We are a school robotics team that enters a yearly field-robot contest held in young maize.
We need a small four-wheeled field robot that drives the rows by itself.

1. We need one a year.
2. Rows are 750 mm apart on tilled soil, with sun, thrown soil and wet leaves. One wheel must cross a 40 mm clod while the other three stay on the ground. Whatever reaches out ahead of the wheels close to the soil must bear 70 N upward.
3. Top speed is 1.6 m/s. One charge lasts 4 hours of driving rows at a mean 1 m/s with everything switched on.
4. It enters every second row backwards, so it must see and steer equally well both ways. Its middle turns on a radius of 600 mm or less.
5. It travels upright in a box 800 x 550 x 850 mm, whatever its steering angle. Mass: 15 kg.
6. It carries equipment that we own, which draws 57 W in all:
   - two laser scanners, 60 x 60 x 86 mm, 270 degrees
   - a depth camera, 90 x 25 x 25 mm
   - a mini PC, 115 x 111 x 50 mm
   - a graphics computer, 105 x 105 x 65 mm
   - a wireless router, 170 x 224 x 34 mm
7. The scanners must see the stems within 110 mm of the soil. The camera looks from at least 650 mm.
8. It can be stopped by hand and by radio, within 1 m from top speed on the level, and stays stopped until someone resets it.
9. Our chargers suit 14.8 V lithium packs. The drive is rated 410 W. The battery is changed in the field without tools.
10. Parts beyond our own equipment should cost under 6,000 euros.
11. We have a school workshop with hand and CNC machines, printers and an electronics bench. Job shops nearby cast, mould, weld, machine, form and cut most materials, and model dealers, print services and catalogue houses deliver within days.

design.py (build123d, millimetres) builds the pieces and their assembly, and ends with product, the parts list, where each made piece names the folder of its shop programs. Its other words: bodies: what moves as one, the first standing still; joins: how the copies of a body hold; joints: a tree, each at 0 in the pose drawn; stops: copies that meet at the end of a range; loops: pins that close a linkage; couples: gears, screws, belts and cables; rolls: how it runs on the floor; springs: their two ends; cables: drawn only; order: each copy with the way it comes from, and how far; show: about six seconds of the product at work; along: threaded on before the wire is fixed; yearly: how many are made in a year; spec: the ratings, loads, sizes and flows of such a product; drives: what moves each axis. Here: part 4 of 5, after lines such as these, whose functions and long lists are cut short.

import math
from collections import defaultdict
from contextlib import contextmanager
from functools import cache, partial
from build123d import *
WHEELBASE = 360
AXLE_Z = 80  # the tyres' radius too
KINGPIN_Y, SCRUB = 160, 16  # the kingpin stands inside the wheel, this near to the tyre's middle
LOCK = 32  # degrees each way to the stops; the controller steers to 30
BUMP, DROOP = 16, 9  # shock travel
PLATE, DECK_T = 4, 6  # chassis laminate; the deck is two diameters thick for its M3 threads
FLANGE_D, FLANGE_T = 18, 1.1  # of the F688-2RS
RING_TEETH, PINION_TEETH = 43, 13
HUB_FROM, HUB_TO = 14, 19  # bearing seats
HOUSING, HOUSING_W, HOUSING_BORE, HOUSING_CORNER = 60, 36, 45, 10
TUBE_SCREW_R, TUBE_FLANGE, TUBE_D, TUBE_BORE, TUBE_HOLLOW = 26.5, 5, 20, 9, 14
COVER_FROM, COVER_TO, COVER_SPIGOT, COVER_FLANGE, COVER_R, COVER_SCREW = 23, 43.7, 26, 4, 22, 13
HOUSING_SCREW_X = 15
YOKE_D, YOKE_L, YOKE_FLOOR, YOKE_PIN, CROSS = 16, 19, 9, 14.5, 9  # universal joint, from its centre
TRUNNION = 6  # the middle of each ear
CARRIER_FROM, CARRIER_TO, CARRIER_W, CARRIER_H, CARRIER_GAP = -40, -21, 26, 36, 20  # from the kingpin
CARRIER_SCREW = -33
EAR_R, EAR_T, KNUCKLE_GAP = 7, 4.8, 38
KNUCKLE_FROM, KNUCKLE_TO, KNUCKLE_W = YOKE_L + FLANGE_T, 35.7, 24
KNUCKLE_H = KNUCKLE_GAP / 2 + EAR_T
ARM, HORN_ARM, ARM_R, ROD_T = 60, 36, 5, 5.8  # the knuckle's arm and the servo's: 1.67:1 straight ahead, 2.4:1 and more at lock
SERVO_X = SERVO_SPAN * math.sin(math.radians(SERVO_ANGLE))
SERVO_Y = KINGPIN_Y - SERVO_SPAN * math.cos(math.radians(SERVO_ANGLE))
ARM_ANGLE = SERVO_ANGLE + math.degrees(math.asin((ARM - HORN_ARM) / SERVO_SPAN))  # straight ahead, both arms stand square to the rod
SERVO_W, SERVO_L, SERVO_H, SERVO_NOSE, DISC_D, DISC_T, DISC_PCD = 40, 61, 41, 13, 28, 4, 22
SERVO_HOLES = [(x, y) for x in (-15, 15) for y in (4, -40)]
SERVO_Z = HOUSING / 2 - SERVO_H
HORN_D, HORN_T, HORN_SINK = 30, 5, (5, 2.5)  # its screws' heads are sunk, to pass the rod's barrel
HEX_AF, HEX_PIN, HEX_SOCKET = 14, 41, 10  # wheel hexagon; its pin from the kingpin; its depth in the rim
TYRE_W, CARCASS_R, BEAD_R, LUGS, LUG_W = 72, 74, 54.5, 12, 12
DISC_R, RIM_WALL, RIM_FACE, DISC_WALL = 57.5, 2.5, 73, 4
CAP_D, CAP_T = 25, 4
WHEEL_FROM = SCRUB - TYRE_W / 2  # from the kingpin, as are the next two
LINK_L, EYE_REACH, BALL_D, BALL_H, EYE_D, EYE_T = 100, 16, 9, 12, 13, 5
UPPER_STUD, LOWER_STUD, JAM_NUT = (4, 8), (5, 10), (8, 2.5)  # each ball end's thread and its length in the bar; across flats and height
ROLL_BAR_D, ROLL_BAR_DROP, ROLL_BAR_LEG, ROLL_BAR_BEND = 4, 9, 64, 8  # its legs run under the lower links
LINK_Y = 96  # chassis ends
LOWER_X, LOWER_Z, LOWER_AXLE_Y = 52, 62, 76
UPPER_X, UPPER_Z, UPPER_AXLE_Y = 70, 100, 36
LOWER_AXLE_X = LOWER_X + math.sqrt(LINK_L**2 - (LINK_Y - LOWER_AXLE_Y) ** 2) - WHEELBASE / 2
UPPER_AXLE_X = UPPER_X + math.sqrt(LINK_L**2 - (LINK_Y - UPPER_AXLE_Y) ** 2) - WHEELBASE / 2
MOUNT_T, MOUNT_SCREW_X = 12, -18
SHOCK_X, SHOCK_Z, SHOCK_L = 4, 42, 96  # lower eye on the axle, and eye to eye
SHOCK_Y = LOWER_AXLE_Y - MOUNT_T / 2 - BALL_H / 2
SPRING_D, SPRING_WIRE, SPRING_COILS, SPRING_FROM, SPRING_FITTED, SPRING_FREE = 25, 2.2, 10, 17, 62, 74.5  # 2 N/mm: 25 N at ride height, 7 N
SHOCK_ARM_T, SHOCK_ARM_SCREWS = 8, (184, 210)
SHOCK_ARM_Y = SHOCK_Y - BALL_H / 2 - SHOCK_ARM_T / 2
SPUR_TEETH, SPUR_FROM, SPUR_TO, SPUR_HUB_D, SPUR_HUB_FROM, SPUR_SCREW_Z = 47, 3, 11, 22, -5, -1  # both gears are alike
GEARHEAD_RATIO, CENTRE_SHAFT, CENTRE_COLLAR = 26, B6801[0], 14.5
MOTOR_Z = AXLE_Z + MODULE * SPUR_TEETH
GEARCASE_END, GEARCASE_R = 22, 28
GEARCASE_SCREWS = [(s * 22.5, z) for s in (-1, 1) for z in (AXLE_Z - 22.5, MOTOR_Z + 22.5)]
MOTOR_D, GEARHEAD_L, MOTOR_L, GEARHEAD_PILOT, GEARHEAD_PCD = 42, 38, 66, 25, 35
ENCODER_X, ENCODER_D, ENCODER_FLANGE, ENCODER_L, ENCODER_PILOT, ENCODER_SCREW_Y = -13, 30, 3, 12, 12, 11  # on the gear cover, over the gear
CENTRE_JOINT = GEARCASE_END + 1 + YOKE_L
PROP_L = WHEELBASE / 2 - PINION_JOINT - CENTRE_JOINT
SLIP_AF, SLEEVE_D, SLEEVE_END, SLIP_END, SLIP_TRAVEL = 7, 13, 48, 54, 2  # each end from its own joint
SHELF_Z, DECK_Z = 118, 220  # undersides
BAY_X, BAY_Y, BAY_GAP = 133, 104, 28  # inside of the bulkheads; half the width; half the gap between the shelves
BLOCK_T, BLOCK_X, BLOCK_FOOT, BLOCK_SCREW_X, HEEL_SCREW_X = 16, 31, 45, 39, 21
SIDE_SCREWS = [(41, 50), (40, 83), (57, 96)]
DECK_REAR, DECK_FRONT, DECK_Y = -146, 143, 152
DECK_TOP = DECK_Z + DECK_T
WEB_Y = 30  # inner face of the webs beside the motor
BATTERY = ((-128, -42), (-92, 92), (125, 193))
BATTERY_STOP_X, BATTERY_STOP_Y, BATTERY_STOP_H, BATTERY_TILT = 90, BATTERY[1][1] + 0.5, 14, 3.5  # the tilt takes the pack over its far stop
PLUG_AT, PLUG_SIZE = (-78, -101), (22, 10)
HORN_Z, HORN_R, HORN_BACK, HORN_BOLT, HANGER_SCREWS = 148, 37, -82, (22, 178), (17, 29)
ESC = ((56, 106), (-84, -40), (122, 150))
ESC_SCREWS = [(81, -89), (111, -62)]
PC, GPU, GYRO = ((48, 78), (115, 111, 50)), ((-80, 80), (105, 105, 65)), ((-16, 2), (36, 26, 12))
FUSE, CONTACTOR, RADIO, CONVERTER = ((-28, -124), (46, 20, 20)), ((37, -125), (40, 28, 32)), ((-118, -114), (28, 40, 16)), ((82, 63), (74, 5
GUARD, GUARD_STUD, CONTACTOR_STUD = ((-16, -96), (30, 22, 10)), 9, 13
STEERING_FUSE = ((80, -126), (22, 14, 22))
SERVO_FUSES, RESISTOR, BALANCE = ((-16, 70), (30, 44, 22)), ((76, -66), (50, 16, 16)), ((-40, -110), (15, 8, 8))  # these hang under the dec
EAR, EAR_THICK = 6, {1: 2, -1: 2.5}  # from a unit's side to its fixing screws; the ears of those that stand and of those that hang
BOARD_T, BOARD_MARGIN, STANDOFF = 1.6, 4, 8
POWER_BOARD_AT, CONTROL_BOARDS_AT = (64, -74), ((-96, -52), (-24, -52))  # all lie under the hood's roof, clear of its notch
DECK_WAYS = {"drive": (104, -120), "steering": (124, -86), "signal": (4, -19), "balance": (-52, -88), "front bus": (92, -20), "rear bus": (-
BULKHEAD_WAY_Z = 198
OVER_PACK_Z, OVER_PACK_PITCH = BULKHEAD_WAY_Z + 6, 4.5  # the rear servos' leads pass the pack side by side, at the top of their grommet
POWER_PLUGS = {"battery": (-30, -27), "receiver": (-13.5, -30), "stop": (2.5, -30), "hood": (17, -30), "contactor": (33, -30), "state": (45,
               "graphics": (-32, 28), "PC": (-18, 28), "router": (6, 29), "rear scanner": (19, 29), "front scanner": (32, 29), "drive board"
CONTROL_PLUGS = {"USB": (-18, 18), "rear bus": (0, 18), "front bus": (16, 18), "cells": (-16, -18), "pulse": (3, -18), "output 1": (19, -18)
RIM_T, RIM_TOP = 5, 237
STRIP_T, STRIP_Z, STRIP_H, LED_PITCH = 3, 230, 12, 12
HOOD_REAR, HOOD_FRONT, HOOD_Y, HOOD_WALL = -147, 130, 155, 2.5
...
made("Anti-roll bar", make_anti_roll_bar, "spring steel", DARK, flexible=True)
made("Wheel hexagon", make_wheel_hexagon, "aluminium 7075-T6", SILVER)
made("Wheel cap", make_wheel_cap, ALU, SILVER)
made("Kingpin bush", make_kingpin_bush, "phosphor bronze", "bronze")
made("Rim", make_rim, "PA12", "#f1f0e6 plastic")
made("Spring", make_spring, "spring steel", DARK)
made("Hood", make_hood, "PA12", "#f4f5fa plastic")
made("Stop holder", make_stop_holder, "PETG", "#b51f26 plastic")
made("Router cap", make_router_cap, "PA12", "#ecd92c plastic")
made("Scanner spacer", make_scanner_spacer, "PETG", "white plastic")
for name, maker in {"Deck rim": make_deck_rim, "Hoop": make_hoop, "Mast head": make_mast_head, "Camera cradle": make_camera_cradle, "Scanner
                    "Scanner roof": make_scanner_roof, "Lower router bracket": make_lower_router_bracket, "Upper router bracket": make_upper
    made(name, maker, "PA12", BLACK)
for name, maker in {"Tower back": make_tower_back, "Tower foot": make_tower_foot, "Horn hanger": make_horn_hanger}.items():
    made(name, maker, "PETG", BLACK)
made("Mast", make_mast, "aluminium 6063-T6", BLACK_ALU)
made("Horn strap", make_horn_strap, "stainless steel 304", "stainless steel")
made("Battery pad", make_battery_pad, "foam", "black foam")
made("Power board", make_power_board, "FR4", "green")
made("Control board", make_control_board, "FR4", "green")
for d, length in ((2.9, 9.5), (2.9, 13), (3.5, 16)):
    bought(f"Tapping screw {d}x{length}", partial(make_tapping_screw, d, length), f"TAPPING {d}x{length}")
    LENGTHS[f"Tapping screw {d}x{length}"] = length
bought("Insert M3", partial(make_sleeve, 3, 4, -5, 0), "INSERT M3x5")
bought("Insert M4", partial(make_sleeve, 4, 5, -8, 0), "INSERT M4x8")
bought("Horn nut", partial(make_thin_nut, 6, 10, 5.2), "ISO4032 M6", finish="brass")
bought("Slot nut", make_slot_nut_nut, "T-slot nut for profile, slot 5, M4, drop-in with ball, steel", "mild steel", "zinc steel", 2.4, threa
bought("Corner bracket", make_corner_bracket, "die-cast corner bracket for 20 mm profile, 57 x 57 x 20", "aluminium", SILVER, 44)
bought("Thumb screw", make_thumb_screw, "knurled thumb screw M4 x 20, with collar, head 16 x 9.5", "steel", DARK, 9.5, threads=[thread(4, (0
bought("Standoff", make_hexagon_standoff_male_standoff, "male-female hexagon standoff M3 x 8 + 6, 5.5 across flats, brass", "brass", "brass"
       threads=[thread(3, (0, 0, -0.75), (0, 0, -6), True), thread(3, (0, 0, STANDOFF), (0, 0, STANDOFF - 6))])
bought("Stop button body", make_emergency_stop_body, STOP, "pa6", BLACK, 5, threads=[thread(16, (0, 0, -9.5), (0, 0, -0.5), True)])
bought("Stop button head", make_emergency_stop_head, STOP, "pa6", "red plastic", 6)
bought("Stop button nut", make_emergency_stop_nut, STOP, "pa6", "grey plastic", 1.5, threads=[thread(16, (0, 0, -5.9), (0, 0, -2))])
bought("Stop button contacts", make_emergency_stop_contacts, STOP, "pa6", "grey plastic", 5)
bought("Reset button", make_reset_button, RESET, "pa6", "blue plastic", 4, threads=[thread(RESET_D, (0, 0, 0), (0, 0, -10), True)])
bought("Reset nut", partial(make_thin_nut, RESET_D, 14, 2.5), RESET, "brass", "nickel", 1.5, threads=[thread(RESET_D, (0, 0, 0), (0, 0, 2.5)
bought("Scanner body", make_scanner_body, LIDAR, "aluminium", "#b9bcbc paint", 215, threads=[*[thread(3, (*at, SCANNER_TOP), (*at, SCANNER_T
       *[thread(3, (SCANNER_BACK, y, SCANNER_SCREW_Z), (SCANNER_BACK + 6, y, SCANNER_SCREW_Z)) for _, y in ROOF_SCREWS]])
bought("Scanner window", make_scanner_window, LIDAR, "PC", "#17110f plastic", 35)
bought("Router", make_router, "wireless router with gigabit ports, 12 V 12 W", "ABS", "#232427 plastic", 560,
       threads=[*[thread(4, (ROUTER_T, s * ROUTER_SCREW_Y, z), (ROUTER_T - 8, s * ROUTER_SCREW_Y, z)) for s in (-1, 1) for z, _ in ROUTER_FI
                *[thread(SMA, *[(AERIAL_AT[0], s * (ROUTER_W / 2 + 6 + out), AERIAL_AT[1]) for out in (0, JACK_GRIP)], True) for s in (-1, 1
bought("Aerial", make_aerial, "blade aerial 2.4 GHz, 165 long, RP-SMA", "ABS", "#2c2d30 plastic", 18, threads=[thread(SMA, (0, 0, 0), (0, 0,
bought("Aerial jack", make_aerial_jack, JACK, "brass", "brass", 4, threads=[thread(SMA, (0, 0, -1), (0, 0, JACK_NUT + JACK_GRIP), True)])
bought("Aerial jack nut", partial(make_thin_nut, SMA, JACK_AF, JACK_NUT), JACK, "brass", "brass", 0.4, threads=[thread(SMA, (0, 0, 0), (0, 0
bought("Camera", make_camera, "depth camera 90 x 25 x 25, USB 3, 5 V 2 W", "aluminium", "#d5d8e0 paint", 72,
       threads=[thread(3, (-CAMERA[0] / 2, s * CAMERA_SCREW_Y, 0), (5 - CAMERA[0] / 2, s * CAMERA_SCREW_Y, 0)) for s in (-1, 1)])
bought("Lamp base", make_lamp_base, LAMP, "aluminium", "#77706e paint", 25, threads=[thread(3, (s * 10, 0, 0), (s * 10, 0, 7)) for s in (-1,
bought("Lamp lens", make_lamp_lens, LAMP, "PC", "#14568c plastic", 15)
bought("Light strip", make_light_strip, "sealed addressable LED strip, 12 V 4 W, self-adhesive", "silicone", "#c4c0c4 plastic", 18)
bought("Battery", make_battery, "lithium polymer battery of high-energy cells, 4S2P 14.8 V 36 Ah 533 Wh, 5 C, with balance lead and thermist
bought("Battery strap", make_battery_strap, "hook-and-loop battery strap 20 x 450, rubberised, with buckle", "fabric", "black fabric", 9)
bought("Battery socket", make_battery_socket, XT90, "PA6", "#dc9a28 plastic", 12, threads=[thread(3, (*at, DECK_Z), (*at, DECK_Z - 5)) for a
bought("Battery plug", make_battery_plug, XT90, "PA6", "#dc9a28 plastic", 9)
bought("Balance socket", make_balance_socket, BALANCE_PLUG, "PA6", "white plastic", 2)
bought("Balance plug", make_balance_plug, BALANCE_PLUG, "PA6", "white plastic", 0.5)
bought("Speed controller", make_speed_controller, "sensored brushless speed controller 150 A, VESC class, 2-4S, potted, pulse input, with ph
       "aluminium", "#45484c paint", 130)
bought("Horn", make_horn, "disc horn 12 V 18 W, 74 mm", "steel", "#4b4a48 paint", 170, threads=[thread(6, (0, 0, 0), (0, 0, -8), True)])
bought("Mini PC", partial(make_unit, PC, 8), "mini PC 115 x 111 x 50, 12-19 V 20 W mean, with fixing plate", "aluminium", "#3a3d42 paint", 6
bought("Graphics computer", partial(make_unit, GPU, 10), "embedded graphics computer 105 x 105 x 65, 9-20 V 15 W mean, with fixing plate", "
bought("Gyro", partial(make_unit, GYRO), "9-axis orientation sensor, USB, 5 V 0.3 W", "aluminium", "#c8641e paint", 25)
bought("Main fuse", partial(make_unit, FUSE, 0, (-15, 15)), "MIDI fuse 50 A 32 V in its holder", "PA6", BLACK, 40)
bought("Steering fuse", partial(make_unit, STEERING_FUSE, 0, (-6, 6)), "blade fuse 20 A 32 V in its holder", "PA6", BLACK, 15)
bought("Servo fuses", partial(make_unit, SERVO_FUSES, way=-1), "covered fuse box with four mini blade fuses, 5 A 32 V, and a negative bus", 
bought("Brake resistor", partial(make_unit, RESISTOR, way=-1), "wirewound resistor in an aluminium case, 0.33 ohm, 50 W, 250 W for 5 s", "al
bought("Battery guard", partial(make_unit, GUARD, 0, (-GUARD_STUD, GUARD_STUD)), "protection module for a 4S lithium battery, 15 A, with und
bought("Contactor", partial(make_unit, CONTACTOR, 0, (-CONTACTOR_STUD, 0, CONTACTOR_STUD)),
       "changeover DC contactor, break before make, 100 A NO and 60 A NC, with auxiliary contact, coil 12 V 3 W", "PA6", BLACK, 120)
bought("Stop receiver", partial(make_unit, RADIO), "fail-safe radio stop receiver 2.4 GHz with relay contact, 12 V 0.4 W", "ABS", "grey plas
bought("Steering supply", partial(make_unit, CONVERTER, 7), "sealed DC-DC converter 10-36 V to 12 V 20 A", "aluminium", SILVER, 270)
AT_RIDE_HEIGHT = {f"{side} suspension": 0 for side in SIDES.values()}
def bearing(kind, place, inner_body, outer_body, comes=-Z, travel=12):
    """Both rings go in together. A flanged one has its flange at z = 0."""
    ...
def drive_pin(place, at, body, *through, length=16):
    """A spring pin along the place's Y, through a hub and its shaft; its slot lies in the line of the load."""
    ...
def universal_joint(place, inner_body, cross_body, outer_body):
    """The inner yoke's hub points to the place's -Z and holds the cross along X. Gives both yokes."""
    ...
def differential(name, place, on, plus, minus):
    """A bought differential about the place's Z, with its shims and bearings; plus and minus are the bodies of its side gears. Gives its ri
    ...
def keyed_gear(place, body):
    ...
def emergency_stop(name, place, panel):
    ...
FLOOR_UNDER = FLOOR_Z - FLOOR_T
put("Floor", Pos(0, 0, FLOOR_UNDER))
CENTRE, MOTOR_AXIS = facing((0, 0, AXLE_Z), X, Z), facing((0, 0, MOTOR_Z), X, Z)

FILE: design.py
with group("centre drive", Z, 30):
    motor_plate = put("Motor plate", Pos())
    gearhead = MOTOR_AXIS * Pos(0, 0, GEARCASE_END)
    parts = copy("Gearhead case", gearhead), copy("Gearhead output", gearhead, "motor gear"), copy("Gearhead sun", gearhead, "motor rotor")
    motor = copy("Motor can", gearhead * Pos(0, 0, GEARHEAD_L) * Rot(0, 0, -90)), copy("Motor rotor", gearhead * Pos(0, 0, GEARHEAD_L), "motor rotor")
    step(parts + motor, X, 30)
    fasten("Cap screw M3x10", [facing((HUB_FROM + 3.5, y, MOTOR_Z + z), -X) for y, z in diagonals(GEARHEAD_PCD / 2)])
    motor_gear = keyed_gear(MOTOR_AXIS, "motor gear")
    fasten("Encoder magnet", [facing((SPUR_HUB_FROM, 0, MOTOR_Z), -X)], "motor gear")
    with group("centre shaft", -X, 45):
        centre_shaft = put("Centre shaft", CENTRE, "centre shaft")
        centre_gear = keyed_gear(CENTRE, "centre shaft")
        put("Gear spacer", CENTRE, "centre shaft", -Z, 30)
        rings = [bearing("6801", CENTRE * turn * Pos(0, 0, HUB_FROM), "centre shaft", "frame", Z, 22) for turn in (Rot(), Rot(180, 0, 0))]
        join("press", centre_shaft, *[inner for inner, _ in rings])
    join("press", motor_plate, rings[0][1], *fasten("Pin 3x14", [facing((HUB_FROM + 7, y, z), -X) for y, z in GEARCASE_DOWELS]))
    join("press", put("Gear cover", Pos(), comes=-X, travel=50), rings[1][1])
    fasten("Cap screw M4x25", [facing((GEARCASE_BACK, y, z), -X) for y, z in GEARCASE_SCREWS])
    put("Encoder", facing((ENCODER_X, 0, MOTOR_Z), -X), travel=10)
    fasten("Button screw M3x8", [facing((ENCODER_X - ENCODER_FLANGE, s * ENCODER_SCREW_Y, MOTOR_Z), -X) for s in (1, -1)])
fasten("Button screw M4x10", [facing((x, y, FLOOR_UNDER), -Z) for x, y in FLOOR_HOLES[4:]])
joint("centre shaft", "hinge", "frame", CENTRE, after=AT_RIDE_HEIGHT)
joint("motor gear", "hinge", "frame", MOTOR_AXIS)
joint("motor rotor", "hinge", "frame", MOTOR_AXIS)
couple("motor gear", "centre shaft", -1, motor_gear, centre_gear)
couple("motor rotor", "motor gear", GEARHEAD_RATIO, parts[2], parts[1], unit=True)
# 410 W give 0.2 N m at 16,500 rpm, with 40 A in the phases; times 26, less 8 % for three gear stages; that is 1.6 m/s. It makes 4 N m at each wheel, and the tyres slip at 3.
# The speed controller is set to let no more than those 40 A into the phases, so there is no higher peak. With one axle wedged and the other's tyres slipping, the cardan
# takes 3 of its 8 N m, each wheel joint 5 of its 8, and the pinion's 608 860 of its 1370 N; with the other axle in the air 4.8, 7.9 and the 608's rating.
DRIVES.append({"joint": "centre shaft", "by": list(motor), "rated": 4.8, "peak": 4.8, "speed": 3800, "brake": False})

for s in (1, -1):
    with group(f"{'left' if s > 0 else 'right'} side", Z, 25):
        put("Side plate", facing((0, s * BAY_Y + (s > 0) * PLATE, 0), -Y))
        for e, turn in zip((1, -1), ENDS.values()):
            put("Link block", turn * Pos(0, e * s * LINK_Y, 0), comes=-e * s * Y, travel=20)
        fasten("Cap screw M4x12", [facing((e * x, s * (BAY_Y + PLATE), z), s * Y) for e in (1, -1) for x, z in SIDE_SCREWS])
fasten("Button screw M4x12", [facing((x, y, FLOOR_UNDER), -Z) for x, y in FLOOR_HOLES[:4]])
with group("battery shelf", Z, 40):
    battery_shelf = put("Battery shelf", REAR * Pos(0, 0, SHELF_Z))
    join("glue", battery_shelf, put("Battery pad", Pos(0, 0, SHELF_Z + PLATE)))
    for s in (1, -1):
        join("glue", battery_shelf, put("Battery stop", facing((-BATTERY_STOP_X, s * BATTERY_STOP_Y + (s > 0) * PLATE, SHELF_Z + PLATE), -Y), comes=Y, travel=10))
shelves = {}
for s, name, unit, place, bolts in ((1, "Left shelf", "Steering supply", Pos(0, 0, SHELF_Z + PLATE), ears(CONVERTER)), (-1, "Right shelf", "Speed controller", Pos(), ESC_SCREWS)):
    with group(name.lower(), Z, 40):
        shelves[s] = put(name, Pos(0, 0, SHELF_Z))
        put(unit, place, travel=20)
        fasten("Button screw M3x10", [facing((x, y, SHELF_Z), -Z) for x, y in bolts])
        fasten("Lock nut M3", [Pos(x, y, SHELF_Z + PLATE + EAR_THICK[1]) for x, y in bolts])
fasten("Button screw M4x12", [Pos(e * BLOCK_SCREW_X, s * LINK_Y, SHELF_Z + PLATE) for e in (1, -1) for s in (1, -1)])

def build_axle(end, at):
    axle, diff, pinion = f"{end} axle", f"{end} differential", f"{end} pinion"
    housing = put("Axle housing", at, axle)
    across = at * facing((0, 0, 0), Y, -X)
    with group(diff, way(at, Y), 45):
        ring, rings = differential(diff, across, axle, f"{SIDES[end, 1]} half shaft", f"{SIDES[end, -1]} half shaft")
    inboard = at * facing((0, 0, 0), -X, -Y)
    with group(pinion, way(at, -X), 20):
        cover = put("Pinion cover", inboard * Rot(0, 0, 90), axle)
        # 690 N at rated torque on the 608, whose static rating is 1370 N, and 240 N on the F688 behind it
        # The 608 is pressed onto the pinion by its inner ring, and into the cover by its outer ring. The F688 follows, by both rings, with the pinion's head and the cover on the anvil.
        with group(f"{end} shimmed pinion", way(inboard, -Z), 35):
            bevel = put("Bevel pinion", inboard, pinion)
            put("Pinion shim", inboard * Pos(0, 0, COVER_FROM), pinion, Z, 35)
            seats = [bearing("608", inboard * Pos(0, 0, COVER_FROM), pinion, axle, Z, 35)]
        seats.append(bearing("F688", inboard * Pos(0, 0, COVER_TO + FLANGE_T) * Rot(180, 0, 0), pinion, axle, travel=18))
        for inner, outer in seats:
            join("press", cover, outer)
            join("press", bevel, inner)
    fasten("Cap screw M3x10", [inboard * Pos(x, y, HOUSING / 2 + COVER_FLANGE) for x, y in COVER_HOLES], axle)
    joint(pinion, "hinge", axle, at, X)
    couple(diff, pinion, PINION_TEETH / RING_TEETH, ring, bevel)
    for s, outer in zip((1, -1), rings):
        side = SIDES[end, s]
        shaft, cross, wheel, knuckle = f"{side} half shaft", f"{side} cross", f"{side} wheel", f"{side} steering"
        out = across if s > 0 else across * Rot(180, 0, 0)  # z runs out along the axle
        tube = put("Axle tube", out, axle, Z, 12)
        join("press", tube, outer)
        fasten("Cap screw M3x12", [out * Pos(x, y, TUBE_BACK) for x, y in diagonals(TUBE_SCREW_R)], axle)
        put("Link mount", at * Pos(0, s * LOWER_AXLE_Y, 0), axle, s * Y, 70)
        kingpin, hub = at * Pos(0, s * KINGPIN_Y, 0), out * Pos(0, 0, KINGPIN_Y)
        carrier = put("Carrier", kingpin * Rot(0, 0, 90 - 90 * s), axle, Y, 20)
        fasten("Button screw M3x8", [hub * facing((e * CARRIER_W / 2, 0, CARRIER_SCREW), e * X) for e in (1, -1)], axle)
        inner, outer = bearing("F688", hub * Pos(0, 0, CARRIER_TO + FLANGE_T) * Rot(180, 0, 0), shaft, axle, travel=36)
        join("press", carrier, outer)
        with group(f"{side} jointed shaft", way(out, Z), KINGPIN_Y):
            half = put("Half shaft", out, shaft)
            yokes = universal_joint(hub, shaft, cross, wheel)
            drive_pin(hub, -YOKE_PIN, shaft, yokes[0], half)
            stub = put("Stub axle", hub * Rot(0, 0, 90), wheel, Z, 15)
            drive_pin(hub * Rot(0, 0, 90), YOKE_PIN, wheel, yokes[1], stub)
        join("press", half, inner)
        with group(f"{side} knuckle", way(out, Z), 60):
            body = put("Left knuckle" if s > 0 else "Right knuckle", kingpin, knuckle)
            for e in (1, -1):
                join("press", body, put("Kingpin bush", kingpin * facing((0, 0, e * KNUCKLE_GAP / 2), e * Z), knuckle, -Z, 12))
            for seat in (hub * Pos(0, 0, KNUCKLE_FROM - FLANGE_T), hub * Pos(0, 0, KNUCKLE_TO + FLANGE_T) * Rot(180, 0, 0)):
                inner, outer = bearing("F688", seat, wheel, knuckle, travel=32)
                join("press", body, outer)
                join("press", stub, inner)
        fasten("Kingpin", [kingpin * facing((0, 0, e * CARRIER_H / 2), e * Z) for e in (1, -1)], axle, 16)
        hexagon_ = put("Wheel hexagon", hub * Rot(0, 0, 90), wheel, Z, 15)
        drive_pin(hub * Rot(0, 0, 90), HEX_PIN, wheel, hexagon_, stub, length=14)
        joint(knuckle, "hinge", axle, kingpin, range=[-LOCK, LOCK])
        STOPS.extend({"joint": knuckle, "at": limit, "between": [body, carrier]} for limit in (-LOCK, LOCK))
        joint(cross, "hinge", shaft, hub, X)
        joint(wheel, "hinge", cross, hub, Y)
        loop(knuckle, wheel, hub, X, (0, 0, (KNUCKLE_FROM + KNUCKLE_TO) / 2), type="slot", along=way(hub, Z))
    with group(f"{end} servo plate", Z, 60):
        put("Axle plate", at * Pos(0, 0, HOUSING / 2), axle)
        for s in (1, -1):
            side = SIDES[end, s]
            horn, servo = f"{side} horn", at * Pos(SERVO_X, s * SERVO_Y, SERVO_Z) * Rot(0, 0, 90 - 90 * s)
            arm = at * Pos(SERVO_X, s * SERVO_Y, SERVO_Z) * Rot(0, 0, 180 + s * ARM_ANGLE)
            parts = copy("Servo case", servo, axle), copy("Servo output", arm, horn)
            step(parts, -Z, 20)
            fasten("Cap screw M2.5x10", [servo * Pos(x, y, SERVO_H + PLATE) for x, y in SERVO_HOLES], axle)
            joint(horn, "hinge", axle, servo)
            # The servo bears 1.2 N m for good, stalls at 6 and runs 378 degrees a second. Scrub and the tyre's twist ask 1.3 N m at the kingpin, and with the cross joint's couple
            # 2 N m at lock: 0.88 N m at most at the servo, and 42 N in the rod. A clod of 60 N on the tyre's shoulder starts the rod's spring, and the wheel gives way by 11 degrees.
            ratio = ARM / HORN_ARM
            DRIVES.append({"joint": f"{side} steering", "by": list(parts), "rated": round(1.2 * ratio, 1), "peak": round(6 * ratio, 1), "speed": int(378 / ratio), "brake": False})
    fasten("Button screw M4x10", [at * Pos(s * HOUSING_SCREW_X, 0, HOUSING / 2 + PLATE) for s in (1, -1)], axle)
    fasten("Button screw M4x12", [at * Pos(MOUNT_SCREW_X, s * LOWER_AXLE_Y, HOUSING / 2 + PLATE) for s in (1, -1)], axle)
    for s in (1, -1):
        side = SIDES[end, s]
        horn, rod = f"{side} horn", f"{side} track rod"
        arm = at * Pos(SERVO_X, s * SERVO_Y, SERVO_Z - DISC_T) * Rot(0, 0, 180 + s * ARM_ANGLE)
        put("Servo horn", arm, horn, -Z, 20)
        fasten("Cap screw M2.5x6", [arm * facing((x, y, HORN_SINK[1] - HORN_T), -Z) for x, y in diagonals(DISC_PCD / 2)], horn)
        inner, outer = Vector(point(arm, (HORN_ARM, 0, -HORN_H))), Vector(point(at, (ARM_TIP[0], s * (KINGPIN_Y + ARM_TIP[1]), -KNUCKLE_H)))
        place = Plane(inner - Z * (ROD_T + 0.1), outer - inner, Z).location
        step([copy("Track rod", place, rod), copy("Track rod plunger", place, rod)], -Z, 15)
        fasten("Rod pin", [facing(inner, -Z)], horn, 16)
        fasten("Rod pin", [facing(outer, -Z)], f"{side} steering", 16)
        joint(rod, "hinge", horn, Pos(inner))
        loop(rod, f"{side} steering", Pos(outer))
    return bevel


LINKS = {"lower": (LOWER_X, LOWER_Z, LOWER_AXLE_X, LOWER_AXLE_Y), "upper": (UPPER_X, UPPER_Z, UPPER_AXLE_X, UPPER_AXLE_Y)}


def build_link(end, s, level):
    """Four links locate an axle: the lower pair nearly parallel, the upper pair in a V."""
    (x, z, axle_x, axle_y), axle, name = LINKS[level], f"{end} axle", f"{SIDES[end, s]} {level} link"
    start, finish = Vector(point(ENDS[end], (x, s * LINK_Y, z))), Vector(point(AXLES[end], (axle_x, s * axle_y, z - AXLE_Z)))
    near, far = Plane(start, finish - start, Z).location, Plane(finish, start - finish, Z).location
    if level == "lower":
        put("Lower link bar", near * Pos(EYE_REACH, 0, 0), name, -X, ROLL_BAR_LEG + 5)
    else:
        put("Link bar", near * Pos(EYE_REACH, 0, 0) * Rot(90, 0, 0), name)  # it lies flat, to clear the shelf
    for place, body in ((near, "frame"), (far, axle)):
        if level == "lower":
            with group(f"{name} end at the {body}", way(place, -X), LOWER_STUD[1] + 4):
                step([copy("Lower ball end", place, name), copy("Lower link ball", place, body)])
                put("Jam nut", place * facing((EYE_REACH - JAM_NUT[1], 0, 0), X), name, Z, LOWER_STUD[1] + 5)
        else:
            step([copy("Ball end", place, name), copy("Link ball", place, body)], way(place, -X), 12)
    joint(name, "ball", "frame", near, X)
    if (level, s) == ("lower", 1):
        joint(axle, "ball", name, far, X)
    else:
        loop(name, axle, far, type="ball")
    return name


def build_links(end, turn):
    with group(f"{end} lower links", way(turn, X), 25):
        bar = put("Anti-roll bar", turn, f"{SIDES[end, 1]} lower link")
        tips = [[build_link(end, s, "lower"), point(turn, beside_link(ROLL_BAR_TIP, s))] for s in (1, -1)]
    SPRINGS.append({"copy": bar, "from": tips[0], "to": tips[1]})
    fasten("Button screw M4x30", [turn * facing((LOWER_X, s * LINK_Y, BLOCK_FOOT), -Z) for s in (1, -1)])
    for s in (1, -1):
        with group(f"{SIDES[end, s]} upper link", way(turn, X), 25):
            build_link(end, s, "upper")
        fasten("Button screw M4x35", [turn * Pos(UPPER_X, s * LINK_Y, SHELF_Z + PLATE)])


def bolt_links(end, at):
    axle = f"{end} axle"
    fasten("Cap screw M4x20", [at * facing((LOWER_AXLE_X, s * LOWER_AXLE_Y, LOWER_Z - AXLE_Z - BALL_H / 2), -Z) for s in (1, -1)], axle)
    for s in (1, -1):
        ball = at * Pos(UPPER_AXLE_X, s * UPPER_AXLE_Y, UPPER_Z - AXLE_Z)
        put("Ball spacer", ball * Pos(0, 0, BALL_H / 2), axle, s * Y, 14)
        fasten("Button screw M4x25", [at * Pos(UPPER_AXLE_X, s * UPPER_AXLE_Y, HOUSING / 2 + PLATE)], axle)
        fasten("Lock nut M4", [ball * facing((0, 0, -BALL_H / 2), -Z)], axle)


def build_propeller_shaft(end, turn):
    near, shaft, sleeve, far, pinion = [f"{end} {part}" for part in ("inner cross", "propeller shaft", "slip sleeve", "outer cross", "pinion")]
    first = turn * facing((CENTRE_JOINT, 0, AXLE_Z), X, -Y)
    second = first * Pos(0, 0, PROP_L) * Rot(180, 0, 0)
    yokes = copy("Cardan yoke", first * Rot(180, 0, 0), "centre shaft"), copy("Cardan yoke", second * Rot(180, 0, 0), pinion)
    crosses = copy("Cardan cross", first, near), copy("Cardan cross", second, far)
    step([*yokes, *crosses, copy("Slip shaft", first * Rot(0, 0, 90), shaft), copy("Slip sleeve", second * Rot(0, 0, 90), sleeve)], way(turn, X), 15)
    drive_pin(first, -YOKE_PIN, "centre shaft", yokes[0], centre_shaft)
    joint(near, "hinge", "centre shaft", first, X)
    joint(shaft, "hinge", near, first, Y)
    joint(sleeve, "slide", shaft, first, range=[-SLIP_TRAVEL, SLIP_TRAVEL])
    joint(far, "hinge", sleeve, second, Y)
    loop(far, pinion, second, X, (TRUNNION, 0, 0))
    loop(pinion, far, second, Z, (-TRUNNION, 0, 0), type="slot", along=way(second, X))
    return second, yokes[1]


AXLES = {end: turn * Pos(WHEELBASE / 2, 0, AXLE_Z) for end, turn in ENDS.items()}
for end, turn in ENDS.items():
    second, yoke = build_propeller_shaft(end, turn)
    build_links(end, turn)
    with group(f"{end} axle", way(turn, X), 40):
        bevel = build_axle(end, AXLES[end])
    drive_pin(second, -YOKE_PIN, f"{end} pinion", yoke, bevel)
    bolt_links(end, AXLES[end])


def build_shocks(end, turn, at):
    """The collars level the body: the left pair, under the computers, is wound down by 1 more than it is drawn, the right pair up"""
    for s in (1, -1):
        side = SIDES[end, s]
        body, rod = f"{side} shock", f"{side} suspension"
        foot = at * Pos(SHOCK_X, s * SHOCK_Y, SHOCK_Z)
        head = foot * Pos(0, 0, SHOCK_L)
        with group(body, way(turn, X), 40):
            parts = copy("Shock body", foot, body), copy("Shock rod", foot, rod), copy("Shock ball", head * Rot(90, 0, 0)), copy("Shock ball", foot * Rot(90, 0, 0), f"{end} axle")
            step([*parts, copy("Spring seat", foot, rod)])
            spring = put("Spring", foot * Pos(0, 0, SPRING_FROM), body, Z, SHOCK_L)
            put("Shock collar", foot, body, Z, 30)
        fasten("Cap screw M4x20", [head * facing((0, s * BALL_H / 2, 0), s * Y)])
        fasten("Cap screw M4x30", [foot * facing((0, s * (BALL_H / 2 + MOUNT_T), 0), s * Y)], f"{end} axle")
        fasten("Lock nut M4", [foot * facing((0, -s * BALL_H / 2, 0), -s * Y)], f"{end} axle")
        joint(body, "ball", "frame", head)
        joint(rod, "slide", body, foot, range=[-DROOP, BUMP])
        loop(rod, f"{end} axle", foot, type="ball")
        STOPS.extend({"joint": rod, "at": limit, "between": [parts[1], parts[0]]} for limit in (-DROOP, BUMP))
        SPRINGS.append({"copy": spring, "from": [rod, point(foot, (0, 0, SPRING_FROM))], "to": [body, point(foot, (0, 0, SPRING_FROM + SPRING_FITTED))]})


def build_wheels():
    tyres = defaultdict(list)
    for (end, s), side in SIDES.items():
        wheel, at = f"{side} wheel", AXLES[end]
        hub = at * facing((0, s * (KINGPIN_Y + WHEEL_FROM), 0), s * Y, -X) * Rot(0, 0, 90)
        middle = facing(point(hub, (0, 0, TYRE_W / 2)), Y)  # all four treads point the same way
        with group(wheel, way(hub, Z), RIM_FACE + 5):
            rim = put("Rim", hub, wheel)
            parts = copy("Tyre", middle, wheel), copy("Tyre foam", middle, wheel)
            step(parts, way(hub, -Z), TYRE_W + 5)
            join("glue", rim, parts[0])
        put("Wheel cap", hub, wheel, Z, 15)
        fasten("Button screw M5x10", [hub * Pos(0, 0, RIM_FACE + CAP_T)], wheel)
        tyres[end].append(parts[0])
    return tyres


def build_tower(end, at):
    axle, upright = f"{end} axle", lambda x: at * facing((x, 0, 0), X)
    with group(f"{end} tower", way(at, X), 45):
        bracket = put("Scanner bracket", at, axle)
        join("press", bracket, *fasten("Insert M3", [at * facing((BRACKET_X, y, z), -X) for y, z in TOWER_SCREWS], axle))
        step([copy("Scanner body", at, axle), copy("Scanner window", at * Pos(SCANNER_X, 0, SCANNER_TOP - SCANNER_BODY), axle)], Z, SCANNER_H + 5)
        fasten("Cap screw M3x12", [at * facing((SCANNER_BACK - 8, y, SCANNER_SCREW_Z), -X) for _, y in ROOF_SCREWS], axle, 26)
        put("Scanner roof", at, axle, Z, SCANNER_TOP - CHEEK_FOOT + 5)
        fasten("Tapping screw 2.9x9.5", [at * facing((x, s * (BRACKET_Y + CHEEK_T), z), s * Y) for s in (1, -1) for x, z in CHEEK_SCREWS], axle)
        fasten("Button screw M3x8", [at * Pos(x, y, SCANNER_TOP + ROOF_T) for x, y in ROOF_SCREWS], axle)
        step([copy("Scanner spacer", upright(BACK_X + BACK_T) * Pos(0, z, 0), axle) for z in TOWER_SCREWS_Z], way(at, -X), 20)
        put("Tower back", upright(BACK_X), axle, -Z, 20)
        put("Tower plate", upright(TOWER_X), axle, -Z, 20)
        fasten("Tapping screw 2.9x13", [at * facing((TOWER_X, y, z), -X) for y, z in TOWER_TOP_SCREWS], axle)
        fasten("Cap screw M3x30", [at * facing((TOWER_X, y, z), -X) for y, z in TOWER_SCREWS[2:]], axle)
        put("Tower foot", at, axle, -X, 20)
        fasten("Cap screw M3x40", [at * facing((TOWER_X - 10, y, z), -X) for y, z in TOWER_SCREWS[:2]], axle, 66)
    fasten("Cap screw M4x50", [at * Pos(x, y, HOUSING / 2 + PLATE) for x, y in FOOT_SCREWS], axle)


# ---- the bay
walls = []
for end, turn in ENDS.items():
    with group(f"{end} bulkhead", Z, 20):
        walls.append(put("Bulkhead", turn * facing((BAY_X, 0, 0), X)))
        join("snap", walls[-1], put("Bulkhead grommet", turn * facing((BAY_X + PLATE, 0, BULKHEAD_WAY_Z), X), travel=10))
        for s in (1, -1):
            put("Shock arm", turn * Pos(0, s * SHOCK_ARM_Y, 0), comes=X, travel=10)
            fasten("Button screw M4x12", [turn * facing((BAY_X, s * SHOCK_ARM_Y, z), -X) for z in SHOCK_ARM_SCREWS])
    for shelf in shelves.values() if end == "front" else [battery_shelf]:
        join("glue", walls[-1], shelf)
for s, shelf in shelves.items():
    walls.append(put("Bay web", facing((0, s * WEB_Y + (s > 0) * PLATE, 0), -Y), comes=Y, travel=20))
    join("glue", walls[-1], shelf, walls[0])
for end, turn in ENDS.items():
    build_shocks(end, turn, AXLES[end])
    build_tower(end, AXLES[end])

# ---- the deck
with group("deck", Z, 35):
    deck = put("Deck", Pos(0, 0, DECK_Z))
    join("snap", deck, *fasten("Deck grommet", [Pos(x, y, DECK_TOP) for x, y in DECK_WAYS.values()]))
    put("Corner bracket", Pos(MAST_REAR, 0, DECK_TOP), travel=25)
    fasten("Button screw M4x16", [Pos(x, y, DECK_TOP + CLAMP_T) for x, y in CORNER_BOLTS])
    fasten("Lock nut M4", [facing((x, y, DECK_Z), -Z) for x, y in CORNER_BOLTS])
    for name in HUNG_UNITS:
        put(name, Pos(0, 0, DECK_Z), comes=-Z, travel=20)
    fasten("Button screw M3x8", [facing((x, y, DECK_Z - EAR_THICK[-1]), -Z) for x, y in HUNG_SCREWS])
join("glue", deck, *walls)
deck_rim = put("Deck rim", Pos(), travel=CORNER + 5)
join("glue", deck, deck_rim)
for s in (1, -1):
    join("glue", deck_rim, put("Light strip", Pos(0, 0, STRIP_Z) * Rot(90 - 90 * s, 0, 0), comes=(0.7071, 0.7071, 0), travel=15))
with group("horn", -Y, 90):
    hanger = put("Horn hanger", Pos())
    join("press", hanger, *fasten("Insert M4", [facing((HORN_BOLT[0], HORN_BACK, HORN_BOLT[1]), -Y)]))
    put("Horn strap", facing((0, HORN_BACK, HORN_Z), -Y, (HORN_BOLT[0], 0, HORN_BOLT[1] - HORN_Z)), travel=10)
    fasten("Button screw M4x10", [facing((HORN_BOLT[0], HORN_BACK - STRAP_STEEL, HORN_BOLT[1]), -Y)])
    put("Horn", facing((0, HORN_BACK, HORN_Z), Y), travel=25)
    fasten("Horn nut", [facing((0, HORN_BACK - STRAP_STEEL, HORN_Z), -Y)])
fasten("Tapping screw 3.5x16", [Pos(x, HORN_BACK + 8, DECK_TOP) for x in HANGER_SCREWS])
socket = put("Battery socket", Pos(), comes=-Z, travel=20)
fasten("Button screw M3x10", [Pos(x, y, DECK_TOP) for x, y in PLUG_SCREWS])
for name, unit in DECK_UNITS.items():
    put(name, Pos(0, 0, DECK_TOP), travel=20)
    fasten("Button screw M3x8", [Pos(x, y, DECK_TOP + EAR_THICK[1]) for x, y in ears(unit)])
fasten("Standoff", [Pos(x, y, DECK_TOP) for x, y in STANDOFFS])
BOARD_Z = DECK_TOP + STANDOFF
put("Power board", Pos(*POWER_BOARD_AT, BOARD_Z), travel=20)
for at in CONTROL_BOARDS_AT:
    put("Control board", Pos(*at, BOARD_Z), travel=20)
fasten("Button screw M3x6", [Pos(x, y, BOARD_Z + BOARD_T) for x, y in STANDOFFS])
# To change the battery, pull its two plugs, open the strap, raise the pack's left end over its stop and draw it out to the left. The hook-and-loop strap is listed as tied
battery, strap = copy("Battery", Pos()), copy("Battery strap", Pos())
step(battery, (0, *polar(1, BATTERY_TILT)), 2 * DECK_Y, turn={"at": [0, -BAY_Y, SHELF_Z + PLATE + BATTERY_STOP_H], "axis": list(X), "angle": BATTERY_TILT})
step(strap, in_place="threaded")
join("tie", strap, battery)
put("Battery plug", Pos(), comes=-Z, travel=12)
put("Balance plug", Pos(0, 0, DECK_Z), comes=-Z, travel=10)

# ---- hoop, mast and hood
with group("hoop", X, 30):
    hoop = put("Hoop", Pos())
    join("press", hoop, *fasten("Insert M4", [facing((x, y, RIM_TOP), -Z) for x, y in BRIDGE_FEET]))
    jack = facing(Vector(STOP_AERIAL_AT) + 7 * Y, Y)
    put("Aerial jack", jack, comes=-Z, travel=25)
    put("Aerial jack nut", jack, travel=10)
    put("Aerial", facing(point(jack, (0, 0, JACK_NUT)), Y, Z.rotate(Axis.Y, -6)), travel=12)
fasten("Cap screw M4x25", [facing((x, y, DECK_Z), -Z) for x, y in BRIDGE_FEET])


def on_mast(z, out, off=0):
    """A place on the mast's face that looks toward out, off from it."""
    return facing(Vector(MAST_X, 0, z) + out * (MAST / 2 + off), out, Z)


with group("mast", Z, 130):
    put("Mast", Pos(MAST_X, 0, DECK_TOP))
    for z, out in sorted([*[(z, X) for z in (FOOT_SCREW_Z, *BRIDGE_SCREWS_Z, sum(HOLDER_Z) / 2, HEAD_SCREW_Z)], (KNOB_Z, -X), *[(DECK_TOP + z, -X) for z in CORNER_SCREWS],
                          *[(z, s * Y) for _, z in ROUTER_FIXINGS for s in (1, -1)]], key=lambda nut: nut[0]):
        put("Slot nut", on_mast(z, out, -SLOT_LIP), comes=X, travel=MAST_TOP - z + 10)
    put("Stop holder", Pos(), comes=-Z, travel=HOLDER_Z[1] - DECK_TOP + 5)
    fasten("Button screw M4x10", [on_mast(sum(HOLDER_Z) / 2, X, CLAMP_T)], travel=20)
    emergency_stop("mast stop button", Pos(STOP_X, 0, HOLDER_Z[1]), STOP_PANEL)
    with group("router", -X, 40):
        router = put("Router", ROUTER)
        join("glue", router, put("Router cap", ROUTER, travel=10))
        for name, (z, _) in zip(("Lower router bracket", "Upper router bracket"), ROUTER_FIXINGS):
            put(name, Pos(), comes=way(ROUTER, X), travel=10)
            fasten("Button screw M4x10", [ROUTER * facing((ROUTER_T + 4, s * ROUTER_SCREW_Y, z), X) for s in (1, -1)])
    fasten("Button screw M4x10", [on_mast(z, s * Y, CLAMP_T) for _, z in ROUTER_FIXINGS for s in (1, -1)])
    with group("head", Z, 65):
        mast_head = put("Mast head", Pos())
        step([copy("Lamp base", Pos(*LAMP_AT)), copy("Lamp lens", Pos(*LAMP_AT))], -Y, 30)
        fasten("Button screw M3x10", [facing((x, y, LAMP_AT[2] - 5), -Z) for x, y in LAMP_SCREWS])
        with group("camera", -Y, 40):
            cradle = put("Camera cradle", CAMERA_PLACE, "camera tilt")
            join("press", cradle, *fasten("Insert M4", [facing(PIVOT_AT - PIVOT_EARS[0] * Y, -Y)], "camera tilt"))
            put("Camera", CAMERA_PLACE, "camera tilt", X, 15)
            fasten("Button screw M3x8", [CAMERA_PLACE * facing((-CAMERA[0] / 2 - 4, s * CAMERA_SCREW_Y, 0), -X) for s in (1, -1)], "camera tilt")
        fasten("Cap screw M4x16", [facing(PIVOT_AT + PIVOT_EARS[1] * Y, Y)], "camera tilt")
        joint("camera tilt", "hinge", "frame", Pos(PIVOT_AT), Y, range=list(TILT_RANGE), holds_by=[cradle, mast_head])
        STOPS.append({"joint": "camera tilt", "at": TILT_RANGE[0], "between": [cradle, mast_head]})
    fasten("Button screw M4x10", [on_mast(HEAD_SCREW_Z, X, CLAMP_T)], travel=22)
    fasten("Thumb screw", [on_mast(KNOB_Z, -X, 15)], travel=22)
fasten("Button screw M4x10", [on_mast(z, X, CLAMP_T) for z in (FOOT_SCREW_Z, *BRIDGE_SCREWS_Z)] + [on_mast(DECK_TOP + z, -X, CLAMP_T) for z in CORNER_SCREWS])
with group("hood", path=[[-HOOD_BACK, 0, 0], [0, 0, HOOD_LIFT], [HOOD_REAR - HOOD_FRONT, 0, 0]]):
    hood = put("Hood", Pos())
    join("press", hood, *fasten("Insert M4", [facing((x, y, DECK_TOP), -Z) for x, y in HOOD_SCREWS]))
    emergency_stop("hood stop button", facing(HOOD_STOP_AT, -X), HOOD_WALL)  # free for a palm; the other lies under the router
    put("Reset button", facing(RESET_AT, -X), travel=22)
    put("Reset nut", facing(Vector(RESET_AT) + HOOD_WALL * X, X), travel=20)
fasten("Button screw M4x12", [facing((x, y, DECK_Z), -Z) for x, y in HOOD_SCREWS])
for s in (1, -1):  # they swivel up to let the hood pass, and are drawn as fixed
    hinge = point(ROUTER, (AERIAL_AT[0], s * (ROUTER_W / 2 + 6), AERIAL_AT[1]))
    put("Aerial", facing(hinge, s * Y, -X.rotate(Axis.Y, -AERIAL_DROOP[s])), travel=12)
TYRES = build_wheels()


def drive(turns, steer=0, bumps=(0, 0, 0, 0)):
    """Turns of the centre shaft, the front wheels' angle, which the rear wheels mirror, and how far the ground lifts each shock."""
    move = {"centre shaft": 360 * turns, **{f"{end} differential spider 1": 0 for end in ENDS}}
    for side, bump in zip(SIDES.values(), bumps):
        move |= {f"{side} steering": steer if side.startswith("front") else -steer, f"{side} suspension": bump}
    return move


SHOW = [{"move": drive(2), "seconds": 1.2}, {"move": drive(3, bumps=(BUMP, BUMP, 0, 0)), "seconds": 0.7}, {"move": drive(4), "seconds": 0.7},
        {"move": drive(5, 30), "seconds": 1.1}, {"move": drive(4, -30), "seconds": 1.4}, {"move": drive(1), "seconds": 1.4}]

# ======================================================================== wiring
# Rails
#   battery, 14.8 V (13.2 to 16.8), 36 Ah: socket, then the 50 A main fuse; from there to the contactor, and through the 15 A battery guard to the power board.
#     The guard's cut-off drops the contactor's coil too, so it takes every load off a flat battery
#   drive, 14.8 V, 28 A at full power: contactor, then speed controller (150 A), which chops that into 40 A in the phases at most, and cuts the throttle at 17,000 rpm.
#     All that hangs on the main fuse alone, and the phases, is 6 mm2 silicone wire
#   steering: contactor, 20 A fuse, 2.5 mm2, steering supply (12 V 20 A), then a 5 A fuse and a sheathed two-core lead for each servo (4.1 A at stall),
#     which feeds both of the servo's 3 A sockets
#   computers, 14.8 V, 2 x 5 A, fused on the power board: mini PC and graphics computer
#   sensors, 12 V 3 A, from the power board: both scanners and the router
#   signals, 12 V 3 A, from the power board: both control boards, horn, lamp, light strips, stop receiver, and the contactor's coil
#   5 V from the computers' USB: camera and gyro; 3.3 V from the drive board: encoder
# Drivers and inputs
#   drive motor: three phases and its Hall lead from the speed controller, which takes its pulse from the drive board; it brakes electrically
#   drive encoder: channels A and B to the drive board's counter, 27 signed counts a millimetre, with the contactor open too; by them the board holds the speed, 1.6 m/s at most
#   servos and their encoders: RS-485 from the drive board, one three-core lead (data pair and ground) to each axle and a link to its second servo; a TVS array stands at each bus plug
#   scanners and both computers: Ethernet to the router; control boards and gyro: USB to the mini PC; camera: USB to the graphics computer
#   horn and lamp: the two switched outputs of the signal board; light strips: supply and data from its pulse plug; cell voltages: balance socket to the drive board
#   both stop buttons and the stop receiver lie in series with the power board's self-holding relay, which feeds the contactor's coil.
#     Any of them cuts drive and steering until the reset button is pressed; the signal board reads chain, coil and the contactor's auxiliary contact, and the computers run on.
#     The stop circuit's four plugs are Micro-Fit, of 2, 3, 4 and 5 poles; no other plug is, so none can be swapped
#   brake: the contactor's one moving contact lays the speed controller either on the battery or on the 0.33 ohm resistor, never on both, even if it welds or loses its plug.
#     The motor feeds the resistor through the controller's diodes, 21 A falling and 29 J in all, and the robot stops from 1.6 m/s in about 0.6 m; on a slope it only creeps
BEND = 3.6  # diameters
HEAVY, MEDIUM, LOOM = 4.5, 3.5, 10  # over 6 mm2, over 2.5 mm2, and over the wrap round a scanner's leads
POLES = ("red", -1), ("black", 1)
MICRO_FIT = 3  # its pitch


def cable(d, colour, *corners, radius=None):
    """A lead with its corners rounded. A corner is (x, y, z) on the frame, or (x, y, z, body)."""
    at, on = [Vector(corner[:3]) for corner in corners], [(*corner, "frame")[3] for corner in corners]
    legs = [after - before for before, after in zip(at, at[1:])]
    halves = [0, *[math.radians(u.get_angle(v)) / 2 for u, v in zip(legs, legs[1:])], 0]
    room = [0.98 * leg.length / max(math.tan(a) + math.tan(b), 0.01) for leg, a, b in zip(legs, halves, halves[1:])]  # the largest radius that a leg has room for
    through = [(on[0], at[0], legs[0])]
    for k in range(1, len(legs)):
        u, v, r = legs[k - 1].normalized(), legs[k].normalized(), min(radius or BEND * d, room[k - 1], room[k])
        reach, middle = r * math.tan(halves[k]), at[k] + (v - u).normalized() * r * (1 / math.cos(halves[k]) - 1)
        through += [(on[k], at[k] - u * reach, u), (on[k], middle, u + v), (on[k], at[k] + v * reach, v)] if halves[k] > 0.3 else [(on[k], middle, u + v)]
    through.append((on[-1], at[-1], legs[-1]))
    CABLES.append({"d": d, "finish": f"{colour} rubber", "through": [[body, [round(c, 2) for c in p], [round(c, 3) for c in along.normalized()]] for body, p, along in through]})


def above(at, z):
    return at[0], at[1], z


def arch(d, colour, start, z, end, *between):
    """Up from one terminal, across at the height z, and down onto the other."""
    cable(d, colour, start, above(start, z), *[above(at, z) for at in between], above(end, z), end)


def plugs(board, names):
    return {name: (board[0] + x, board[1] + y, BOARD_Z + BOARD_T) for name, (x, y) in names.items()}


def pole(plug, s, along=X, pitch=2.5):
    """A pin of a plug, by its distance from the middle in half pitches."""
    return tuple(Vector(plug) + pitch / 2 * s * along)


def top_of(unit, x=0, y=0, stud=0):
    return unit[0][0] + x, unit[0][1] + y, DECK_TOP + unit[1][2] + stud


def foot_of(unit, x=0, y=0):
    return unit[0][0] + x, unit[0][1] + y, DECK_Z - unit[1][2]


def through_deck(name, x=0, y=0):
    return DECK_WAYS[name][0] + x, DECK_WAYS[name][1] + y


POWER, SIGNALS, DRIVE = plugs(POWER_BOARD_AT, POWER_PLUGS), plugs(CONTROL_BOARDS_AT[0], CONTROL_PLUGS), plugs(CONTROL_BOARDS_AT[1], CONTROL_PLUGS)
(PLUG_X, PLUG_Y), PACK_END, ESC_TOP, CONVERTER_TOP = PLUG_AT, BATTERY[1][0], ESC[2][1], SHELF_Z + PLATE + CONVERTER[1][2]
PLUS, MINUS = (PLUG_X + 5.5, PLUG_Y, DECK_Z + 8), (PLUG_X - 5.5, PLUG_Y, DECK_Z + 8)
FUSED, SWITCHED = top_of(FUSE, 15, stud=6), top_of(CONTACTOR, stud=6)
ESC_PLUS, ESC_MINUS = (81.5, -76, ESC_TOP), (99.5, -76, ESC_TOP)
PHASES = [(GEARCASE_END + GEARHEAD_L + MOTOR_L - 6, 7 - 7 * k, MOTOR_Z + 25) for k in range(3)]

# ---- battery and drive; the pack's leads are cut so short that they stay 20 clear of the tyre at any lock and bump
cable(HEAVY, "red", (-104, PACK_END, 170), (-104, -108, 144), (PLUS[0], -108, 144), above(PLUS, PLUG_FOOT))
cable(HEAVY, "black", (-55, PACK_END, 170), (-53, -100, 146), (MINUS[0] - 1, -99, 146), above(MINUS, PLUG_FOOT))
cable(2, "white", (-57, PACK_END, 146), (-57, -108, 146), (-57, -108, 128), (-40, -110, 128), above(BALANCE[0], DECK_Z - BALANCE[1][2] - 4))
cable(2, "white", (BALANCE[0][0], BALANCE[0][1] + 4, DECK_Z - 5), (-41, -100, 203), above(through_deck("balance"), 203), above(through_deck("balance"), 256), above(DRIVE["cells"], 256), DRIVE["cells"])
arch(HEAVY, "red", PLUS, 272, top_of(FUSE, -15, stud=6))
arch(HEAVY, "red", FUSED, 284, top_of(CONTACTOR, -CONTACTOR_STUD, stud=6))
arch(HEAVY, "red", FUSED, 272, top_of(GUARD, -GUARD_STUD, stud=6))
arch(HEAVY, "black", MINUS, 263, top_of(GUARD, -GUARD_STUD, 8))
arch(3, "red", top_of(GUARD, GUARD_STUD, stud=6), 260, pole(POWER["battery"], -2))
arch(3, "black", top_of(GUARD, GUARD_STUD, 8), 256, pole(POWER["battery"], 2), (18, -88))
for colour, start, z, s, post in (("red", SWITCHED, 290, -1, ESC_PLUS), ("black", MINUS, 296, 1, ESC_MINUS)):
    drop = through_deck("drive", 2.3 * s)
    cable(HEAVY, colour, start, above(start, z), above(drop, z), above(drop, 186), above(post, 186), post)
for k, phase in enumerate(PHASES):
    arch(HEAVY, "black", (87.5 + 6 * k, -46, ESC_TOP), 181 - 6 * k, phase)
arch(2.5, "black", (75.5, -46, ESC_TOP), 164, (100, 0, MOTOR_Z + MOTOR_D / 2), (96, -37))
cable(2, "grey", (63.5, -46, ESC_TOP), (63.5, -46, 204), (20, -46, 204), above(through_deck("signal", 2), 204), above(through_deck("signal", 2), 254), above(DRIVE["pulse"], 254), DRIVE["pulse"])
encoder_way = through_deck("signal", 0, 3)
cable(3, "black", (ENCODER_X - ENCODER_L, 0, MOTOR_Z), (-36, 0, MOTOR_Z), (-36, -8, 194), above(encoder_way, 194), above(encoder_way, 264), above(DRIVE["encoder"], 264), DRIVE["encoder"])

# ---- steering supply
arch(HEAVY, "red", SWITCHED, 282, top_of(STEERING_FUSE, 6, stud=6))
start, drop = top_of(STEERING_FUSE, -6, stud=6), through_deck("steering", 0, -2.4)
cable(MEDIUM, "red", start, above(start, 273), above(drop, 273), above(drop, 188), (106, -56, 188), (106, 46, 188), (106, 46, CONVERTER_TOP))
arch(MEDIUM, "black", (ESC_MINUS[0], -64, ESC_TOP), 188, (101, 46, CONVERTER_TOP))
for colour, s in POLES:
    arch(MEDIUM, colour, (52, 74 + 3 * s, CONVERTER_TOP), 176, foot_of(SERVO_FUSES, 0, 10 + 3 * s))

# ---- stop circuit and brake
for colour, s in (("red", -2), ("black", 0), ("yellow", 2)):
    arch(2, colour, pole(POWER["contactor"], s, pitch=MICRO_FIT), 272 + 1.2 * s, top_of(CONTACTOR, 6 + 1.5 * s, 10))
    arch(2, "yellow", pole(POWER["state"], s, Y, 2), 310 + 1.2 * s, pole(SIGNALS["cells"], s))
for s in (-1, 1):
    arch(2, "red", pole(POWER["stop"], s, pitch=MICRO_FIT), 281.5 + 1.5 * s, (STOP_X, 8 * s, HOLDER_Z[1] - EMERGENCY_STOP_DEEP))
for colour, k, pin in zip(("red", "yellow", "yellow", "black"), (-3, -1, 1, 3), (-4, -2, 0, 4)):
    arch(2, colour, pole(POWER["receiver"], pin, pitch=MICRO_FIT), 303 + 1.2 * k, top_of(RADIO, 4 - 1.25 * k))
    (x, y, z), deep = (HOOD_STOP_AT, EMERGENCY_STOP_DEEP) if k < 0 else (RESET_AT, 20)
    tab, start = (x + deep, y, z + (abs(k) - 2) * (6.5 if k < 0 else 2.75)), pole(POWER["hood"], k, pitch=MICRO_FIT)
    cable(2, "red" if k < 0 else "blue", start, above(start, 321 + 1.2 * k), (-40, -60, 321 + 1.2 * k), (-96 - 1.2 * k, -30, 321 + 1.2 * k), (-96 - 1.2 * k, *tab[1:]), tab)  # long enough to lift the hood and pull their plug
cable(2, "black", top_of(RADIO, -6), above(top_of(RADIO, -6), 314), (-110, 8, 314), (10, 30, 304), (112, 30, 304), (112, 30, STOP_AERIAL_AT[2]), (STOP_AERIAL_AT[0], 30, STOP_AERIAL_AT[2]),
      tuple(Vector(STOP_AERIAL_AT) - 6 * Y))
start, drop, terminal = top_of(CONTACTOR, CONTACTOR_STUD, stud=6), through_deck("steering", 0, 2.2), foot_of(RESISTOR, 20)
cable(MEDIUM, "blue", start, above(start, 279), (96, -112, 279), above(drop, 279), above(drop, 190), above(terminal, 190), terminal)
arch(MEDIUM, "black", (ESC_MINUS[0], -70, ESC_TOP), 178, foot_of(RESISTOR, -20))

# ---- computers, boards and router
arch(3, "black", POWER["PC"], 294, top_of(PC, -30, -50))
arch(3, "black", POWER["graphics"], 304, top_of(GPU, 30, -47))
for colour, s in POLES:
    arch(2, colour, pole(POWER["drive board"], s, Y), 250, pole(DRIVE["supply"], s, Y))
    arch(2, colour, pole(POWER["signal board"], s, Y), 262, pole(SIGNALS["supply"], s, Y))
arch(3, "grey", DRIVE["USB"], 300, top_of(PC, -40, -50))
arch(3, "grey", SIGNALS["USB"], 309, top_of(PC, -48, -50))
arch(3, "grey", top_of(GYRO), 290, top_of(PC, -20, -50))
PORTS = {name: tuple(point(ROUTER, (19, y, -8))) for name, y in ROUTER_PORTS.items()}
cable(3, "red", POWER["router"], above(POWER["router"], 280), (70, -31, 330), PORTS["supply"])
cable(4, "#1f8fa8", PORTS["PC"], above(PORTS["PC"], 372), (96, -16, 352), (96, -16, 298), above(top_of(PC, 44, -50), 298), top_of(PC, 44, -50))
cable(4, "#c8641e", PORTS["graphics"], (74, 23, 350), (74, 23, 322), above(top_of(GPU, 42, -47), 322), top_of(GPU, 42, -47))


# ---- to the axles
def on_axle(end, *corners):
    return [(*point(AXLES[end], corner), f"{end} axle") for corner in corners]


def scanner_leads(end, inward, network, supply):
    """From the plugs, and in a wrapped loom up the tower's back and over its saddle."""
    (x, y, z), back, top = SCANNER_PLUG, BACK_X + BACK_T + LOOM - 1, TOWER_Z[1] + 17
    loom = lambda off: [*on_axle(end, (back, off, z + 42), (back, off, top)), *[(u, v + off * math.copysign(1, u), w) for u, v, w in inward]]
    cable(LOOM, "black", *loom(0))
    for s, rest in ((-1, network), (1, supply)):
        cable(4, "black", *on_axle(end, (x, s * y, z), (x, s * y, z + 14)), *loom(2.2 * s), *rest, radius=BEND * LOOM)


scanner_leads("front", [(206, -12, 255), (150, -22, 258)], [(104, -30, 258), (104, -25, 340), above(PORTS["front scanner"], 368), PORTS["front scanner"]],
              [(120, -22, 262), above(POWER["front scanner"], 268), POWER["front scanner"]])
scanner_leads("rear", [(-200, 6, 253), (-140, 0, 245)], [(-110, 4, 246), (-60, 14, 262), (60, 14, 262), (84, 14, 300), (84, 30, 330), above(PORTS["rear scanner"], 368), PORTS["rear scanner"]],
              [(-110, -4, 246), (-60, -10, 272), above(POWER["rear scanner"], 272), POWER["rear scanner"]])
for end, sense in (("front", 1), ("rear", -1)):
    inner, outer, face = SERVO_Y - 24, SERVO_Y - 12, HOUSING / 2 - 3
    lead = lambda s, x, y, z: [(sense * 122, sense * y, z), (sense * 160, sense * y, z), *on_axle(end, (SERVO_X + x, y - 14 * s, 112), (SERVO_X + x, 20 * s, 76), (SERVO_X + x, s * outer, 76), (SERVO_X + x, s * outer, face))]
    for s in (1, -1):
        fused = foot_of(SERVO_FUSES, 7 * sense - 2.5 * s * sense, -16)
        if end == "front":
            y, z = -3 * s, BULKHEAD_WAY_Z - 2
            in_bay = [above(fused, 180), (fused[0] + 14, 14 + y, 186)]
        else:  # they rise ahead of the pack, and cross it under the deck
            y, z, rise = -OVER_PACK_PITCH * (s > 0), OVER_PACK_Z, (fused[0], 22 + 3 * s)
            in_bay = [above(fused, 180), above(rise, 180), above(rise, DECK_Z - 8), (-76, 6 - y, DECK_Z - 8)]
        cable(MEDIUM, "black", fused, *in_bay, *lead(s, 2 * s, y, z))
        cable(1.6, "red", *on_axle(end, (SERVO_X, s * outer, face), (SERVO_X, s * outer, 44), (SERVO_X, s * inner, 44), (SERVO_X, s * inner, face)))
    drop, z = through_deck(f"{end} bus"), BULKHEAD_WAY_Z + 4 if end == "front" else BULKHEAD_WAY_Z
    cable(3, "grey", DRIVE[f"{end} bus"], above(DRIVE[f"{end} bus"], 278), above(drop, 278), above(drop, BULKHEAD_WAY_Z + 4), *lead(1, -6, 2.5, z)[end == "rear":-1], *on_axle(end, (SERVO_X - 3, outer, face)))
    cable(3, "grey", *on_axle(end, (SERVO_X - 3, inner, face), (SERVO_X - 3, inner, 52), (SERVO_X - 3, -inner, 52), (SERVO_X - 3, -inner, face)))

# ---- signals and the mast
horn_way = through_deck("signal", -2)
cable(2.5, "black", SIGNALS["output 1"], above(SIGNALS["output 1"], 268), above(horn_way, 268), above(horn_way, 202), (0, HORN_BACK + 25, 202), (0, HORN_BACK + 25, HORN_Z + HORN_R))
for side in (1, -1):
    for k, (colour, s) in enumerate((("red", 3), ("green", 1), ("black", -3))):
        y = side * (20 + 2 * k)
        arch(1.6, colour, (DECK_FRONT + STRIP_T / 2, y, STRIP_Z + STRIP_H / 2), 247 + 2 * k, pole(SIGNALS["pulse"], s), (122, y), (108, y - 5 * side), (54, y - 6 * side), (-10, -8), (-60, -22))
cable(4, "black", LAMP_AT, above(LAMP_AT, 640), (140, -18, 590), (150, -14, 545), (170, 10, 482), (204, 10, 440), (234, 10, 411), (241, 10, 357), (253, 10, 304), (247, 4, 276), (218, -24, 256), (165, -28, 243),
      (120, -28, 243), (106, -56, 288), above(SIGNALS["output 2"], 288), SIGNALS["output 2"])
usb = (*point(CAMERA_PLACE, (-CAMERA[0] / 2, -36, 0)), "camera tilt")
cable(3.5, "black", usb, (108, -48, 758), (104, -54, 700), (112, -46, 650), (122, -41, 600), (114, -40, 470), (112, -34, 380), (114, -34, 326), (20, -34, 326), above(top_of(GPU, 18, -47), 326), top_of(GPU, 18, -47))

def copies(name):
    shape = MAKERS[name]()
    return [place * shape for place in PLACES[name]]


if __name__ == "__main__":
    assembly = Compound(children=[
        *copies("Floor"),  # Floor
        *copies("Motor plate"),  # Motor plate
        *copies("Gearhead case"),  # Gearhead case
        *copies("Gearhead output"),  # Gearhead output
        *copies("Gearhead sun"),  # Gearhead sun
        *copies("Motor can"),  # Motor can
        *copies("Motor rotor"),  # Motor rotor
        *copies("Cap screw M3x10"),  # Cap screw M3x10
        *copies("Key"),  # Key
        *copies("Spur gear"),  # Spur gear
        *copies("Set screw"),  # Set screw
        *copies("Encoder magnet"),  # Encoder magnet
        *copies("Centre shaft"),  # Centre shaft
        *copies("Gear spacer"),  # Gear spacer
        *copies("6801 inner ring"),  # 6801 inner ring
        *copies("6801 outer ring"),  # 6801 outer ring
        *copies("Pin 3x14"),  # Pin 3x14
        *copies("Gear cover"),  # Gear cover
        *copies("Cap screw M4x25"),  # Cap screw M4x25
